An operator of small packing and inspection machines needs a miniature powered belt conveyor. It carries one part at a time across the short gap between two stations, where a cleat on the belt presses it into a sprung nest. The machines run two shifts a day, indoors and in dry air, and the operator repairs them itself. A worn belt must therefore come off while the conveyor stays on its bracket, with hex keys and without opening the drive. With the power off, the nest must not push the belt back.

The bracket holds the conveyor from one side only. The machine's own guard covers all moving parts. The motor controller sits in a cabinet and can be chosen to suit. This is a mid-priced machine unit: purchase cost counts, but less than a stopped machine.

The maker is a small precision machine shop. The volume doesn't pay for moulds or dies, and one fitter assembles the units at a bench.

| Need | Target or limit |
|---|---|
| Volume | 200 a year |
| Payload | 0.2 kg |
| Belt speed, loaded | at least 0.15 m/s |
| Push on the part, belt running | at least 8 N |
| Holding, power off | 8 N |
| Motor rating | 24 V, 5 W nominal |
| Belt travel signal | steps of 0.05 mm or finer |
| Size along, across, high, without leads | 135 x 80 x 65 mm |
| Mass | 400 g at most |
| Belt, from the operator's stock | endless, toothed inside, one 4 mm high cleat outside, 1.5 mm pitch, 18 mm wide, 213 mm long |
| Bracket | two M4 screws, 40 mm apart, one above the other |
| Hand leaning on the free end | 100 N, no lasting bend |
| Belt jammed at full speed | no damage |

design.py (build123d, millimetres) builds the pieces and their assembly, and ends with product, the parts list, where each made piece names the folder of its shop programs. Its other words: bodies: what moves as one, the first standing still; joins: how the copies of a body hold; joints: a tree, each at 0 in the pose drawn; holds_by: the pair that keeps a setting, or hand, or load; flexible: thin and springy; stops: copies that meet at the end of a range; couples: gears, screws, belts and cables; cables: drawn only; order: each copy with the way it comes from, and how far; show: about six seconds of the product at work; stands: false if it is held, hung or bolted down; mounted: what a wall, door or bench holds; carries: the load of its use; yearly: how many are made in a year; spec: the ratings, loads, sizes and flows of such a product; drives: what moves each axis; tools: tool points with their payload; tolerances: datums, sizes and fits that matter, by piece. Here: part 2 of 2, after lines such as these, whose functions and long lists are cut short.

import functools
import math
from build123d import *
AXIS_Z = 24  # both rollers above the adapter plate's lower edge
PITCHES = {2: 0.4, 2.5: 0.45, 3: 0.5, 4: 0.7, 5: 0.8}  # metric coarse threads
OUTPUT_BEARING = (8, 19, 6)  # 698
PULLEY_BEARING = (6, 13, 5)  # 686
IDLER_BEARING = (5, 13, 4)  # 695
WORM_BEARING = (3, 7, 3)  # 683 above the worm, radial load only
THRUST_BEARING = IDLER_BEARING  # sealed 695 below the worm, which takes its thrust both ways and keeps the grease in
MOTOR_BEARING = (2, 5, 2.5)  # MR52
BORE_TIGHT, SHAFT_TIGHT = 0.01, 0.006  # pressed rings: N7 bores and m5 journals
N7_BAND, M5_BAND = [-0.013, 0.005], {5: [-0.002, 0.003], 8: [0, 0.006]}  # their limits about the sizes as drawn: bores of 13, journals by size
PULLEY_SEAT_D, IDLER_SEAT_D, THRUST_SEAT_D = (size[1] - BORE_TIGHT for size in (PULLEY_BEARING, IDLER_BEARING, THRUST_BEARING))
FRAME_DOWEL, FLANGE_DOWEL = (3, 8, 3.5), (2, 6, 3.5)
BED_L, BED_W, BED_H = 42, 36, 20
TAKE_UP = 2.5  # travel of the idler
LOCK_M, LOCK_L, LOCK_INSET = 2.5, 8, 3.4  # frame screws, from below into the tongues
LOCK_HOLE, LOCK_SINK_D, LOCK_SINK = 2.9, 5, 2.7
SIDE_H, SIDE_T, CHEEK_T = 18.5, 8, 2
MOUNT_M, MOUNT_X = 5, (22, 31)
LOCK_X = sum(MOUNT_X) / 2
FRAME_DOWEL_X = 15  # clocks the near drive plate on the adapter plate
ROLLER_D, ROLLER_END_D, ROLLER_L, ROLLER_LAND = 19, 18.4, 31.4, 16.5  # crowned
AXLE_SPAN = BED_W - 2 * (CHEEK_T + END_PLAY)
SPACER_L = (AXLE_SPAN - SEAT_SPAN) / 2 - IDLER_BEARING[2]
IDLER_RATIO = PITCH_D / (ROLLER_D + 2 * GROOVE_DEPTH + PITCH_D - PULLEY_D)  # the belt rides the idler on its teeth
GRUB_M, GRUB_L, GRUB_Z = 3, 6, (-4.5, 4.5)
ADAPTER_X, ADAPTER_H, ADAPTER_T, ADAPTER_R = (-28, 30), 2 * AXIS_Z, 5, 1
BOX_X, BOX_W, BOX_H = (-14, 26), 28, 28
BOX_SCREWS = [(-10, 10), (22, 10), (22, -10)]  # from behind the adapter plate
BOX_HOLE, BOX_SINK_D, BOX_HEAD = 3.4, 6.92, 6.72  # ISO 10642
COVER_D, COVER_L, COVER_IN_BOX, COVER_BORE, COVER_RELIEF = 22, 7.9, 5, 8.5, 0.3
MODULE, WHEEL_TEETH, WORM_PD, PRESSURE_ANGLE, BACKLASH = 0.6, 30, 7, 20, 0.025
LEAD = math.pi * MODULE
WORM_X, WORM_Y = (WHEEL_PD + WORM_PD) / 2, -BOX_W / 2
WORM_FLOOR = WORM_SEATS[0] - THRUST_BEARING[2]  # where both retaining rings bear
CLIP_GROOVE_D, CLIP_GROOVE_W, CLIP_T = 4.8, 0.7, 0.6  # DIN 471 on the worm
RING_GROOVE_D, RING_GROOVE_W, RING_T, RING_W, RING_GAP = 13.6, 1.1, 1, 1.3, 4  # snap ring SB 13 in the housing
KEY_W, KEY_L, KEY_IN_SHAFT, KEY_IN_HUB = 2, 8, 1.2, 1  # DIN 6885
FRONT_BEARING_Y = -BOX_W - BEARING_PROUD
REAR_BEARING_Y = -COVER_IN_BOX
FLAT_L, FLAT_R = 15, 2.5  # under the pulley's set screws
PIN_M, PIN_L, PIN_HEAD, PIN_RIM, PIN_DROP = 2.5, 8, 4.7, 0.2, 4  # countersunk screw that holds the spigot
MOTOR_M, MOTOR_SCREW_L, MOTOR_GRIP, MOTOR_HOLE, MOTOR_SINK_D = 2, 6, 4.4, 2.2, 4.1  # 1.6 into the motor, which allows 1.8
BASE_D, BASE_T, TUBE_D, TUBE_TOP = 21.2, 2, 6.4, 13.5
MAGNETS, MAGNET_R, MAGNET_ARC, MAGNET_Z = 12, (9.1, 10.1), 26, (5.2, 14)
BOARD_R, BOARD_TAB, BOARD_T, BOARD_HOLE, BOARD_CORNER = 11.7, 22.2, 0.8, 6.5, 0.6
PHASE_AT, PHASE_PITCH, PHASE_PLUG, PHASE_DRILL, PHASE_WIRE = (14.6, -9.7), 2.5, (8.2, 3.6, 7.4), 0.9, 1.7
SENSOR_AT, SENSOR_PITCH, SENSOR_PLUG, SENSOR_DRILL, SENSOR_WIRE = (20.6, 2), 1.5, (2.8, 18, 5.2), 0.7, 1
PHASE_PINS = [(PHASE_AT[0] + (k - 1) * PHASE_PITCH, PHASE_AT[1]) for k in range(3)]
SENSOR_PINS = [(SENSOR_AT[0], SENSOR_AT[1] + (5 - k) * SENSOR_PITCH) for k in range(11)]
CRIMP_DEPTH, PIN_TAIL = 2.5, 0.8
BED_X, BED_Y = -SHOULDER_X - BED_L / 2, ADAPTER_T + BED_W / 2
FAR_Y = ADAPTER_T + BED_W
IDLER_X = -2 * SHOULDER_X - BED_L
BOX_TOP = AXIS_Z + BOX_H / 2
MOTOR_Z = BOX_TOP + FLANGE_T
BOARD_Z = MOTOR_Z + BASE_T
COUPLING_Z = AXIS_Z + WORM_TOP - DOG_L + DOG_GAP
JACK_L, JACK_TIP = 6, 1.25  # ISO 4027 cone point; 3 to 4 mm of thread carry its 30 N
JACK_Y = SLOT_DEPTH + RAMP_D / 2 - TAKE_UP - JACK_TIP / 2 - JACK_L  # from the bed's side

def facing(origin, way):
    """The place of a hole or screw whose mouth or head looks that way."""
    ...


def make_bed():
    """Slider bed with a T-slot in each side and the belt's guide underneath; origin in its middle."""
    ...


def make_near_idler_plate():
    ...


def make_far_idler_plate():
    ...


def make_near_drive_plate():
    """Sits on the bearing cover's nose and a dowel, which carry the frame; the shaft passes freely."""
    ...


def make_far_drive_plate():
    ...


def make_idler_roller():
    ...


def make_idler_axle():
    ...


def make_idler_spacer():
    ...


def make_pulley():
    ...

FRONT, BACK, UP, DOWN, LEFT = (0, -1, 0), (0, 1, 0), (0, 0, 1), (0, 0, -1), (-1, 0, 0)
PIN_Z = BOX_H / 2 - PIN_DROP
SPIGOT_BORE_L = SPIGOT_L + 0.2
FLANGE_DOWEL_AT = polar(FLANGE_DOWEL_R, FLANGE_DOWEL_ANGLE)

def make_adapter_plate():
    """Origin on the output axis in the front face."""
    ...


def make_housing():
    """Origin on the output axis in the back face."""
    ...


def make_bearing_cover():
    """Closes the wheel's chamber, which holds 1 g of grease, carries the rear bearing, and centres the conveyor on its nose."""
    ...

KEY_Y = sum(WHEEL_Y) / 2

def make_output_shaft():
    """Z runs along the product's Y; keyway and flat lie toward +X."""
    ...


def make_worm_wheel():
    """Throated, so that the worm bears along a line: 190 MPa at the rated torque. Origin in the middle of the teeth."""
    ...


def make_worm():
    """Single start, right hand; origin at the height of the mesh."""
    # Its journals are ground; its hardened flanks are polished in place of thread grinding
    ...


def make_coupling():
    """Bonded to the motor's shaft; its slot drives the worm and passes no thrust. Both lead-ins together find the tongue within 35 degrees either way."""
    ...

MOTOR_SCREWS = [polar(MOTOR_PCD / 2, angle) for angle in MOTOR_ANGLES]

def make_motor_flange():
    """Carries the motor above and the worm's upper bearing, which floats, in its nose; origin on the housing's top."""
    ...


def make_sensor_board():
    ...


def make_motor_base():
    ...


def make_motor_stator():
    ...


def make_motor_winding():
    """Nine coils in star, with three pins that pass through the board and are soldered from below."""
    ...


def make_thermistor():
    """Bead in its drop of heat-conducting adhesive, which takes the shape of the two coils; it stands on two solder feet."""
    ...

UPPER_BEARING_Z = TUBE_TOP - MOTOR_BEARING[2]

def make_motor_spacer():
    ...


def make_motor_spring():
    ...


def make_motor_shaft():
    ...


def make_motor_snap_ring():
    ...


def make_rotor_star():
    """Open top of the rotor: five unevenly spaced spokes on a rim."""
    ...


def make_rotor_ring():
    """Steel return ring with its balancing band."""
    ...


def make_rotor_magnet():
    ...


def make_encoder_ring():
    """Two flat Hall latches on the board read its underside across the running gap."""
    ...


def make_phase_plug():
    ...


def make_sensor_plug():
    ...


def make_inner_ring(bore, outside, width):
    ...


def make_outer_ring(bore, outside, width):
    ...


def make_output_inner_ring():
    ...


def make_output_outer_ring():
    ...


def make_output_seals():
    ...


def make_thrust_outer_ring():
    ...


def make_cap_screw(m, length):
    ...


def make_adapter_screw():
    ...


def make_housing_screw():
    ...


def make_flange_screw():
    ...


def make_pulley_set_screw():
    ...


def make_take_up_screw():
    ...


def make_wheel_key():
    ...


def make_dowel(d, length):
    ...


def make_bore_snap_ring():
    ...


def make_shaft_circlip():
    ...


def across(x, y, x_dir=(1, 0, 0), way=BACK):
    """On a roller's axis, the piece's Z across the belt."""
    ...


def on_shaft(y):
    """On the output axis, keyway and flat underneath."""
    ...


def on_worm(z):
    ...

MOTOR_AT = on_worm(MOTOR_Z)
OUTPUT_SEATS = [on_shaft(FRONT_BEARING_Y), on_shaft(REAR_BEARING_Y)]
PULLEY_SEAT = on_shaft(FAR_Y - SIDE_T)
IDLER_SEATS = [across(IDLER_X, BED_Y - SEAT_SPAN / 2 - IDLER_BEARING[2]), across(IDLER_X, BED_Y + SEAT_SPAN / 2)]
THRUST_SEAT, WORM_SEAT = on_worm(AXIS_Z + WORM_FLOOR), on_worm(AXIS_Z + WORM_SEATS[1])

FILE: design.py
MOTOR_SEATS = [MOTOR_AT, on_worm(MOTOR_Z + UPPER_BEARING_Z)]
LOCK_Y, LOCK_Z = (ADAPTER_T + LOCK_INSET, FAR_Y - LOCK_INSET), AXIS_Z - BED_H / 2 + LOCK_SINK

if __name__ == "__main__":
    spacer, magnet, jack = make_idler_spacer(), make_rotor_magnet(), make_take_up_screw()
    housing_screw, set_screw = make_housing_screw(), make_pulley_set_screw()
    inner_ring, outer_ring, seals = make_output_inner_ring(), make_output_outer_ring(), make_output_seals()
    assembly = Compound(children=[
        Pos(0, 0, AXIS_Z) * make_adapter_plate(),  # Adapter plate-1
        Pos(0, 0, AXIS_Z) * make_housing(),  # Housing-1
        on_shaft(-COVER_IN_BOX) * make_bearing_cover(),  # Bearing cover-1
        *[facing((x, ADAPTER_T - (BOX_SINK_D - BOX_HEAD) / 2, AXIS_Z + z), BACK) * housing_screw for x, z in BOX_SCREWS],  # Housing screw
        on_shaft(0) * make_output_shaft(),  # Output shaft-1
        on_shaft(WORM_Y) * make_worm_wheel(),  # Worm wheel-1
        Location(Plane((0, KEY_Y, AXIS_Z - OUTPUT_BEARING[0] / 2 + KEY_IN_SHAFT), BACK, DOWN)) * make_wheel_key(),  # Wheel key-1
        *[place * inner_ring for place in OUTPUT_SEATS],  # Output bearing inner ring
        *[place * outer_ring for place in OUTPUT_SEATS],  # Output bearing outer ring
        *[place * seals for place in OUTPUT_SEATS],  # Output bearing seals
        on_worm(AXIS_Z) * make_worm(),  # Worm-1
        THRUST_SEAT * make_inner_ring(*THRUST_BEARING),  # Thrust bearing inner ring-1
        THRUST_SEAT * make_thrust_outer_ring(),  # Thrust bearing outer ring-1
        on_worm(AXIS_Z + WORM_FLOOR - CLIP_T) * make_shaft_circlip(),  # Shaft circlip-1
        on_worm(AXIS_Z + WORM_FLOOR - RING_T) * make_bore_snap_ring(),  # Bore snap ring-1
        WORM_SEAT * make_inner_ring(*WORM_BEARING),  # Worm bearing inner ring-1
        WORM_SEAT * make_outer_ring(*WORM_BEARING),  # Worm bearing outer ring-1
        on_worm(BOX_TOP - SPIGOT_BORE_L - FLANGE_DOWEL[2]) * Pos(FLANGE_DOWEL_AT) * make_dowel(*FLANGE_DOWEL[:2]),  # Flange dowel-1
        on_worm(COUPLING_Z) * make_coupling(),  # Coupling-1
        on_worm(BOX_TOP) * make_motor_flange(),  # Motor flange-1
        facing((WORM_X, -BOX_W, AXIS_Z + PIN_Z), FRONT) * make_flange_screw(),  # Flange screw-1
        *[MOTOR_AT * facing((x, y, -MOTOR_GRIP), DOWN) * make_cap_screw(MOTOR_M, MOTOR_SCREW_L) for x, y in MOTOR_SCREWS],  # Motor screw
        MOTOR_AT * make_motor_base(),  # Motor base-1
        MOTOR_AT * make_motor_stator(),  # Motor stator-1
        MOTOR_AT * make_motor_winding(),  # Motor winding-1
        MOTOR_AT * make_thermistor(),  # Thermistor-1
        *[place * make_inner_ring(*MOTOR_BEARING) for place in MOTOR_SEATS],  # Motor bearing inner ring
        *[place * make_outer_ring(*MOTOR_BEARING) for place in MOTOR_SEATS],  # Motor bearing outer ring
        MOTOR_AT * make_motor_spacer(),  # Motor spacer-1
        MOTOR_AT * make_motor_spring(),  # Motor wave washer-1
        MOTOR_AT * make_motor_shaft(),  # Motor shaft-1
        MOTOR_AT * make_motor_snap_ring(),  # Motor snap ring-1
        MOTOR_AT * make_rotor_star(),  # Rotor star-1
        MOTOR_AT * make_rotor_ring(),  # Rotor ring-1
        *[MOTOR_AT * Rot(0, 0, k * 360 / MAGNETS) * magnet for k in range(MAGNETS)],  # Rotor magnet
        MOTOR_AT * make_encoder_ring(),  # Encoder ring-1
        on_worm(BOARD_Z) * make_sensor_board(),  # Sensor board-1
        on_worm(BOARD_Z + BOARD_T) * make_phase_plug(),  # Phase plug-1
        on_worm(BOARD_Z + BOARD_T) * make_sensor_plug(),  # Sensor plug-1
        across(0, ADAPTER_T, LEFT) * make_near_drive_plate(),  # Near drive plate-1
        across(0, FAR_Y, LEFT, FRONT) * make_far_drive_plate(),  # Far drive plate-1
        across(-FRAME_DOWEL_X, ADAPTER_T - FRAME_DOWEL[2]) * make_dowel(*FRAME_DOWEL[:2]),  # Frame dowel-1
        PULLEY_SEAT * make_inner_ring(*PULLEY_BEARING),  # Pulley bearing inner ring-1
        PULLEY_SEAT * make_outer_ring(*PULLEY_BEARING),  # Pulley bearing outer ring-1
        on_shaft(BED_Y) * make_pulley(),  # Pulley-1
        *[facing((0, BED_Y + z, AXIS_Z - FLAT_R - GRUB_L), DOWN) * set_screw for z in GRUB_Z],  # Pulley set screw
        Pos(BED_X, BED_Y, AXIS_Z) * make_bed(),  # Bed-1
        across(-MOUNT_X[0], 0, way=FRONT) * make_adapter_screw(),  # Adapter screw-1
        *[facing((x, y, LOCK_Z), DOWN) * make_cap_screw(LOCK_M, LOCK_L) for x in (-LOCK_X, IDLER_X + LOCK_X) for y in LOCK_Y],  # Frame screw
        across(IDLER_X, ADAPTER_T) * make_near_idler_plate(),  # Near idler plate-1
        across(IDLER_X, FAR_Y, way=FRONT) * make_far_idler_plate(),  # Far idler plate-1
        *[facing((IDLER_X + MOUNT_X[1], y, AXIS_Z), way) * jack for y, way in ((ADAPTER_T + JACK_Y, FRONT), (FAR_Y - JACK_Y, BACK))],  # Take-up screw
        across(IDLER_X, BED_Y) * make_idler_axle(),  # Idler axle-1
        *[across(IDLER_X, y) * spacer for y in (BED_Y - AXLE_SPAN / 2, BED_Y + AXLE_SPAN / 2 - SPACER_L)],  # Idler spacer
        *[place * make_inner_ring(*IDLER_BEARING) for place in IDLER_SEATS],  # Idler bearing inner ring
        *[place * make_outer_ring(*IDLER_BEARING) for place in IDLER_SEATS],  # Idler bearing outer ring
        across(IDLER_X, BED_Y) * make_idler_roller(),  # Idler roller-1
    ])


def copies(name, count=2):
    return [f"{name}-{k + 1}" for k in range(count)]


def thread(m, start, end, male=False):
    return {"male": male, "d": m, "pitch": PITCHES[m], "from": start, "to": end}


def made(folder, material, finish):
    return {"folder": folder, "material": material, "finish": finish}


def motor_part(material, finish, grams, **more):
    return {"bought": "brushless flat outrunner motor kit 22 mm (base with bearings, wound stator, rotor), 24 V 5 W, 7.7 mNm at 5220 rpm", "material": material, "finish": finish, "grams": grams, **more}


def bearing(name, k):
    """One bearing, as a step of the order puts it."""
    return [f"{name} bearing {ring}-{k}" for ring in ("inner ring", "outer ring", "seals")[: 3 if name == "Output" else 2]]


def put(pieces, way, travel, **more):
    return {"put": [pieces] if isinstance(pieces, str) else pieces, "from": way, "travel": travel, **more}


def wire(pin, size, d, colour, middle, end):
    """One lead, from its crimp in the plug upward and away toward the controller."""
    start = Vector(WORM_X + pin[0], WORM_Y + pin[1], BOARD_Z + BOARD_T + size[2] - CRIMP_DEPTH)
    mouth = start + Vector(0, 0, CRIMP_DEPTH)
    ways = [UP, (Vector(end) - mouth).normalized(), (Vector(end) - Vector(middle)).normalized()]
    return {"d": d, "finish": f"{colour} plastic", "through": [["frame", list(p), list(way)] for p, way in zip((start, middle, end), ways)]}


ALUMINIUM, STAINLESS = "aluminium 6061-T6", "stainless steel 303"
SILVER, BLUE, TEAL = "#cfd2d6 anodised aluminium", "#123f94 anodised aluminium", "#17608c anodised aluminium"
# The gearbox's bearings have C3 play, of which their press fits take up a part, and rubber seals that don't rub.
SEALED, THRUST_SEALED = "sealed ball bearing 698-2RZ C3 8 x 19 x 6", "sealed ball bearing 695-2RZ C3 5 x 13 x 4"
ROTOR = ["Rotor star-1", "Rotor ring-1", *copies("Rotor magnet", MAGNETS), "Encoder ring-1", "Motor shaft-1"]
PHASE_LEADS = [  # colour, a point on the way, the end
    ("white", (29.5, -20, 63), (35, -17.5, 74)),
    ("#e8401c", (31, -16.5, 61), (37, -12, 73)),
    ("black", (31.5, -19, 61), (36.5, -16, 72)),
]
SENSOR_LEADS = [
    ("#1c2c78", (34.5, -0.5, 58), (44.5, 8, 70)),
    ("#127a86", (36, 0, 60), (43, 4.5, 71.5)),
    ("#6b4a34", (37, -1, 59), (42, 2, 71)),
    ("#b0261c", (36, -2, 61), (41, 1.5, 73)),
    ("#d8c82a", (32.5, -4.5, 62), (38, 2, 75)),
    ("#8a5aa8", (35, -5, 60), (42, -2, 68)),
    ("#127a86", (35, -6.5, 61), (40.5, -5.5, 69.5)),
    ("#8c8c88", (35.5, -8, 61), (40.5, -7, 69)),
    ("#d8c82a", (34.5, -10, 61.5), (39, -9, 70)),
    ("white", (34, -12, 59), (40, -9.5, 68)),
    ("#d8c82a", (34, -14, 59), (38.5, -12, 69)),
]

product = {
    "name": "Miniature belt conveyor with worm drive",
    "yearly": 200,
    "pieces": {
        "Bed": made("bed", ALUMINIUM, SILVER),
        "Near idler plate": made("near_idler_plate", ALUMINIUM, BLUE),
        "Far idler plate": made("far_idler_plate", ALUMINIUM, SILVER),
        "Near drive plate": made("near_drive_plate", ALUMINIUM, BLUE),
        "Far drive plate": made("far_drive_plate", ALUMINIUM, SILVER),
        "Idler roller": made("idler_roller", STAINLESS, "stainless steel"),
        "Idler axle": made("idler_axle", STAINLESS, "stainless steel"),
        "Idler spacer": made("idler_spacer", STAINLESS, "stainless steel"),
        "Pulley": made("pulley", ALUMINIUM, "aluminium"),
        "Adapter plate": made("adapter_plate", ALUMINIUM, TEAL),
        "Housing": made("housing", ALUMINIUM, SILVER),
        "Bearing cover": made("bearing_cover", ALUMINIUM, "aluminium"),
        "Output shaft": made("output_shaft", STAINLESS, "stainless steel"),
        "Worm wheel": made("worm_wheel", "phosphor bronze", "bronze"),
        "Worm": made("worm", "case-hardening steel 16MnCr5", "bright steel"),
        "Coupling": made("coupling", STAINLESS, "stainless steel"),
        "Motor flange": made("motor_flange", ALUMINIUM, "aluminium"),
        "Sensor board": made("sensor_board", "FR4", "#0c7a4a plastic"),
        "Motor base": motor_part("aluminium", "aluminium", 2.3, threads=[thread(MOTOR_M, [x, y, 0], [x, y, BASE_T]) for x, y in MOTOR_SCREWS]),
        "Motor stator": motor_part("electrical steel", "#3c4250 paint", 6.4),
        "Motor winding": motor_part("copper", "copper", 4.2),
        "Motor bearing inner ring": motor_part("bearing steel", "bright steel", 0.06),
        "Motor bearing outer ring": motor_part("bearing steel", "bright steel", 0.14),
        "Motor spacer": motor_part("brass", "brass", 0.45),
        "Motor wave washer": motor_part("spring steel", "bright steel", 0.01),
        "Motor shaft": motor_part("stainless steel", "stainless steel", 0.6),
        "Motor snap ring": motor_part("spring steel", "blackened steel", 0.01, flexible=True),
        "Rotor star": motor_part("aluminium", "#23447a paint", 1),
        "Rotor ring": motor_part("steel", "black paint", 4.4),
        "Rotor magnet": motor_part("neodymium magnet", "nickel", 0.29),
        "Encoder ring": motor_part("bonded magnet", "#b5a283 plastic", 0.25),
        "Thermistor": {"bought": "leaded NTC bead thermistor 10 kOhm, 150 C", "material": "epoxy", "finish": "black plastic", "grams": 0.02},
        "Phase plug": {"bought": "board-in crimp connector, 3 poles at 2.5 mm, 3 A", "material": "PA6", "finish": "white plastic", "grams": 0.3},
        "Sensor plug": {"bought": "board-in crimp connector, 11 poles at 1.5 mm, 1 A", "material": "PA6", "finish": "white plastic", "grams": 0.4},
        "Output bearing inner ring": {"bought": SEALED, "material": "bearing steel", "finish": "bright steel", "grams": 1.7},
        "Output bearing outer ring": {"bought": SEALED, "material": "bearing steel", "finish": "bright steel", "grams": 2.9},
        "Output bearing seals": {"bought": SEALED, "material": "bearing steel", "finish": "black plastic", "grams": 2.5},
        "Pulley bearing inner ring": {"bought": "BEARING 686"},
        "Pulley bearing outer ring": {"bought": "BEARING 686"},
        "Idler bearing inner ring": {"bought": "BEARING 695"},
        "Idler bearing outer ring": {"bought": "BEARING 695"},
        "Worm bearing inner ring": {"bought": "BEARING 683"},
        "Worm bearing outer ring": {"bought": "BEARING 683"},
        "Thrust bearing inner ring": {"bought": THRUST_SEALED, "material": "bearing steel", "finish": "bright steel", "grams": 0.6},
        "Thrust bearing outer ring": {"bought": THRUST_SEALED, "material": "bearing steel", "finish": "bright steel", "grams": 1.8},
        "Frame dowel": {"bought": "hardened dowel pin 3 m6 x 8, steel, ISO 8734", "material": "hardened steel, 60 HRC", "finish": "ground steel", "grams": 0.44},
        "Flange dowel": {"bought": "hardened dowel pin 2 m6 x 6, steel, ISO 8734", "material": "hardened steel, 60 HRC", "finish": "ground steel", "grams": 0.15},
        # All screws are set with a weak thread locker, which a hex key undoes.
        "Adapter screw": {"bought": "ISO4762 M5x12", "finish": "stainless steel"},
        "Frame screw": {"bought": "ISO4762 M2.5x8", "finish": "stainless steel"},
        "Motor screw": {"bought": "ISO4762 M2x6"},
        "Housing screw": {"bought": "ISO10642 M3x10"},
        "Pulley set screw": {"bought": "ISO4026 M3x6"},
        "Take-up screw": {"bought": "cone-point socket set screw ISO 4027 M5x6", "material": "steel", "finish": "blackened steel", "grams": 0.6,
                          "threads": [thread(MOUNT_M, [0, 0, 0], [0, 0, (MOUNT_M - JACK_TIP) / 2 - JACK_L], True)]},
        "Flange screw": {"bought": "countersunk hexalobular screw ISO 14581 M2.5x8", "material": "stainless steel", "finish": "stainless steel", "grams": 0.33,
                         "threads": [thread(PIN_M, [0, 0, -1.5], [0, 0, -PIN_L], True)]},
        "Wheel key": {"bought": "parallel key DIN6885 A 2 x 2 x 8, steel C45", "material": "steel C45", "finish": "bright steel", "grams": 0.24},
        "Shaft circlip": {"bought": "shaft circlip DIN 471 5 x 0.6, groove 4.8 x 0.7", "material": "spring steel", "finish": "blackened spring steel", "grams": 0.09, "flexible": True},
        "Bore snap ring": {"bought": "bore snap ring SB 13 x 1, groove 13.6 x 1.1", "material": "spring steel", "finish": "blackened spring steel", "grams": 0.35, "flexible": True},
    },
    "bodies": {
        "frame": ["Adapter plate-1", "Housing-1", "Bed-1"],
        "pulley": ["Output shaft-1", "Worm wheel-1", "Wheel key-1", "Pulley-1", *copies("Pulley set screw"),
                   *copies("Output bearing inner ring"), "Pulley bearing inner ring-1"],
        "rotor": [*ROTOR, "Motor snap ring-1", "Coupling-1", "Worm-1", "Shaft circlip-1", "Thrust bearing inner ring-1", "Worm bearing inner ring-1",
                  *copies("Motor bearing inner ring")],
        "idler frame": ["Near idler plate-1", "Far idler plate-1", "Idler axle-1", "Frame screw-3", "Frame screw-4", *copies("Take-up screw"),
                        *copies("Idler spacer"), *copies("Idler bearing inner ring")],
        "idler": ["Idler roller-1", *copies("Idler bearing outer ring")],
    },
    # The floating rings (the pulley bearing's inner, the worm bearing's and the rear output bearing's outer) are push fits, kept in place by their own balls.
    "joins": [
        # Both bonded seats take an oil-tolerant retaining compound for 175 C, on bare, primed metal, cured at 40 C.
        ["Output bearing outer ring-1", "Housing-1", "glue"],  # held against its shoulder until cured
        ["Motor stator-1", "Motor base-1", "glue"],  # on the bearing tube; a gauge sets its height over the board while its pins are soldered
        ["Thrust bearing outer ring-1", "Housing-1", "press"],
        ["Pulley bearing outer ring-1", "Far drive plate-1", "press"],
        ["Frame dowel-1", "Adapter plate-1", "press"],
        ["Flange dowel-1", "Housing-1", "press"],
        *[[ring, "Output shaft-1", "press"] for ring in copies("Output bearing inner ring")],
        *[[f"{name} bearing inner ring-1", "Worm-1", "press"] for name in ("Thrust", "Worm")],
        *[[ring, "Idler roller-1", "press"] for ring in copies("Idler bearing outer ring")],
        ["Coupling-1", "Motor shaft-1", "glue"],
        ["Sensor board-1", "Motor base-1", "glue"],  # cured under a clamp, to a bond line of 0.05
        *[[piece, "Sensor board-1", "solder"] for piece in ("Phase plug-1", "Sensor plug-1", "Motor winding-1", "Thermistor-1")],
        ["Thermistor-1", "Motor winding-1", "glue"],
    ],
    # The drive's press fits keep their rings in place along the axis, so the drawings give their limits.
    "tolerances": {
        "Output shaft": {"features": [{"at": [0, (OUTPUT_BEARING[0] + SHAFT_TIGHT) / 2, y + OUTPUT_BEARING[2] / 2], "size": M5_BAND[OUTPUT_BEARING[0]]} for y in (FRONT_BEARING_Y, REAR_BEARING_Y)]},
        "Far drive plate": {"features": [{"at": [0, PULLEY_SEAT_D / 2, SIDE_T - PULLEY_BEARING[2] / 2], "size": N7_BAND}]},
        "Worm": {"features": [{"at": [0, (THRUST_BEARING[0] + SHAFT_TIGHT) / 2, WORM_FLOOR + THRUST_BEARING[2] / 2], "size": M5_BAND[THRUST_BEARING[0]]}]},
        "Housing": {"features": [{"at": [WORM_X + THRUST_SEAT_D / 2, WORM_Y, WORM_FLOOR + THRUST_BEARING[2] / 2], "size": N7_BAND}]},
    },
    "joints": [
        {"name": "pulley", "type": "hinge", "on": "frame", "moves": "pulley", "at": [0, BED_Y, AXIS_Z], "axis": BACK},
        {"name": "rotor", "type": "hinge", "on": "frame", "moves": "rotor", "at": [WORM_X, WORM_Y, MOTOR_Z], "axis": UP},
        # At 0.3 N m each frame screw then holds 120 N, against 20 N from the belt.
        {"name": "take-up", "type": "slide", "on": "frame", "moves": "idler frame", "at": [IDLER_X + LOCK_X, BED_Y, AXIS_Z], "axis": LEFT,
         "range": [0, TAKE_UP], "holds_by": ["Frame screw-3", "Bed-1"]},
        {"name": "idler", "type": "hinge", "on": "idler frame", "moves": "idler", "at": [IDLER_X, BED_Y, AXIS_Z], "axis": BACK},
    ],
    "stops": [
        {"joint": "take-up", "at": 0, "between": ["Near idler plate-1", "Bed-1"]},
        {"joint": "take-up", "at": TAKE_UP, "between": ["Frame screw-3", "Bed-1"]},
    ],
    "couples": [{"follows": "rotor", "drive": "pulley", "ratio": WHEEL_TEETH, "between": ["Worm-1", "Worm wheel-1"]}],
    # Rated: greased, at a friction of 0.08, the worm passes 50%: 7.7 mNm through 30:1 is 0.115 N m at 174 rpm, 0.18 m/s and 11 N at the belt.
    # The payload drags 0.6 N, and the belt's tension, which holds it down on the bed, 0.5 N.
    "drives": [{"joint": "pulley", "by": ["Motor stator-1", "Rotor ring-1"], "rated": 0.11, "peak": 0.21, "speed": 1044, "brake": False}],
    "tools": [{"on": "Bed-1", "at": [BED_X, BED_Y, AXIS_Z + BED_H / 2], "payload_kg": 0.2}],
    "carries": [{"on": ["Bed-1"], "newtons": 2}],
    # The controller, its fuse and the stop button, which cuts the 24 V, are in the machine's cabinet.
    # 24 V rail: from the controller's three-phase bridge, 0.33 A rated and 0.84 A stalled, by the three thick leads (AWG 20)
    #   and the phase plug (3 A) to the winding, 28.6 ohms from phase to phase. There is no brake: the worm holds the belt.
    #   The controller allows more than the rated current for 2 s, and stops when the thermistor reads 115 C.
    # 5 V rail: from the controller's sensor supply, 30 mA, by the eleven thin leads (AWG 26) and the sensor plug (1 A).
    #   1, 2: 5 V and ground; 3 to 5: Hall latches to the commutation inputs; 6, 7: 5 V and ground of the encoder;
    #   8, 9: its channels A and B, 96 counts a motor turn, to the counter; 10, 11: the winding's thermistor to an analogue input.
    "cables": [
        *[wire(pin, PHASE_PLUG, PHASE_WIRE, *lead) for pin, lead in zip(PHASE_PINS, PHASE_LEADS)],
        *[wire(pin, SENSOR_PLUG, SENSOR_WIRE, *lead) for pin, lead in zip(SENSOR_PINS, SENSOR_LEADS)],
    ],

    "order": [
        # The kit's base comes with its bearings in, and its rotor with the shaft.
        {"group": "stator", "steps": [
            {"put": ["Sensor board-1"]},
            put(["Phase plug-1", "Sensor plug-1", "Thermistor-1"], UP, 10),
            put(["Motor stator-1", "Motor winding-1"], UP, 10),
        ]},
        {"group": "motor", "steps": [
            {"put": ["Motor base-1", *bearing("Motor", 1), "Motor spacer-1", "Motor wave washer-1", *bearing("Motor", 2)]},
            put("@stator", UP, 15),
            put(ROTOR, UP, 26),
            put("Motor snap ring-1", DOWN, 10),
            put("Coupling-1", DOWN, 10),
            put("Motor flange-1", DOWN, 16),
            put(copies("Motor screw", 3), DOWN, 14),
        ]},
        {"group": "worm", "steps": [{"put": ["Worm-1"]}, put(bearing("Thrust", 1), DOWN, 8), put("Shaft circlip-1", DOWN, 5)]},
        {"group": "output", "steps": [
            {"put": ["Output shaft-1"]},
            put("Wheel key-1", DOWN, 5),
            put("Worm wheel-1", FRONT, 24),
            put(bearing("Output", 2), BACK, 45),
        ]},
        # A gripper carries this group across both cheeks, which holds them on the axle's shoulders; the flats keep their tongues in line.
        {"group": "idler", "steps": [
            {"put": ["Idler axle-1"]},
            put(bearing("Idler", 1), FRONT, 10),
            put("Idler roller-1", BACK, 36),
            put(bearing("Idler", 2), BACK, 10),
            put("Idler spacer-1", FRONT, 6),
            put("Idler spacer-2", BACK, 6),
            put("Near idler plate-1", FRONT, 10),
            put("Far idler plate-1", BACK, 10),
        ]},
        {"group": "far head", "steps": [{"put": ["Far drive plate-1"]}, put(bearing("Pulley", 1), FRONT, 8)]},
        {"put": ["Housing-1"]},
        put("Flange dowel-1", UP, 12),
        put(bearing("Output", 1), FRONT, 10),
        put("@output", BACK, 34),  # pressed until the wheel meets the front inner ring, which stands on a sleeve
        put("Bearing cover-1", BACK, 46),
        put("Adapter plate-1", BACK, 42),
        put(copies("Housing screw", 3), BACK, 12),
        put("Frame dowel-1", BACK, 8),
        put("@worm", DOWN, 28, lead=LEAD, at=[WORM_X, WORM_Y, AXIS_Z]),
        put("Bore snap ring-1", DOWN, 5),
        put(bearing("Worm", 1), UP, 10),  # pressed with the worm's lower end on an anvil
        put("@motor", UP, 14),  # the worm's tongue and the coupling's slot are both turned along X first
        put("Flange screw-1", FRONT, 12),
        put("Near drive plate-1", BACK, 36),
        put("Adapter screw-1", FRONT, 14),
        put("Pulley-1", BACK, 28),
        put(copies("Pulley set screw"), DOWN, 9),
        put("@far head", BACK, 10),
        put("Bed-1", LEFT, 22),
        put(["Frame screw-1", "Frame screw-2"], DOWN, 12),
        put("@idler", LEFT, 22),
        put("Take-up screw-1", FRONT, 11),
        put("Take-up screw-2", BACK, 11),
        put(["Frame screw-3", "Frame screw-4"], DOWN, 12),
    ],
    "show": [
        {"move": {"take-up": TAKE_UP}, "seconds": 1},
        {"move": {"pulley": 360, "idler": 360 * IDLER_RATIO}, "seconds": 3, "steady": True},
        {"move": {"pulley": 180, "idler": 180 * IDLER_RATIO}, "seconds": 1.5, "steady": True},
        {"move": {"take-up": 0}, "seconds": 0.8},
    ],
    "stands": False,
    "mounted": ["Adapter plate-1"],
    "spec": {"grams": 300, "volts": 24, "watts": 5, "loads": [
        # The belt jams at speed and stops the rotor's 0.14 J within 1 mm: 156 N of thrust on the worm's 695, whose static rating is 430 N.
        {"joint": "pulley", "newton_metres": 1.4},
        {"on": "Idler roller-1", "newtons": 40, "way": [1, 0, 0], "at": [IDLER_X, BED_Y, AXIS_Z]},  # both runs of the belt
        {"on": "Pulley-1", "newtons": 40, "way": LEFT, "at": [0, BED_Y, AXIS_Z]},
        {"on": "Idler roller-1", "newtons": 100, "way": DOWN, "at": [IDLER_X, BED_Y, AXIS_Z + ROLLER_D / 2]},  # a hand leans on the free end
    ]},
}
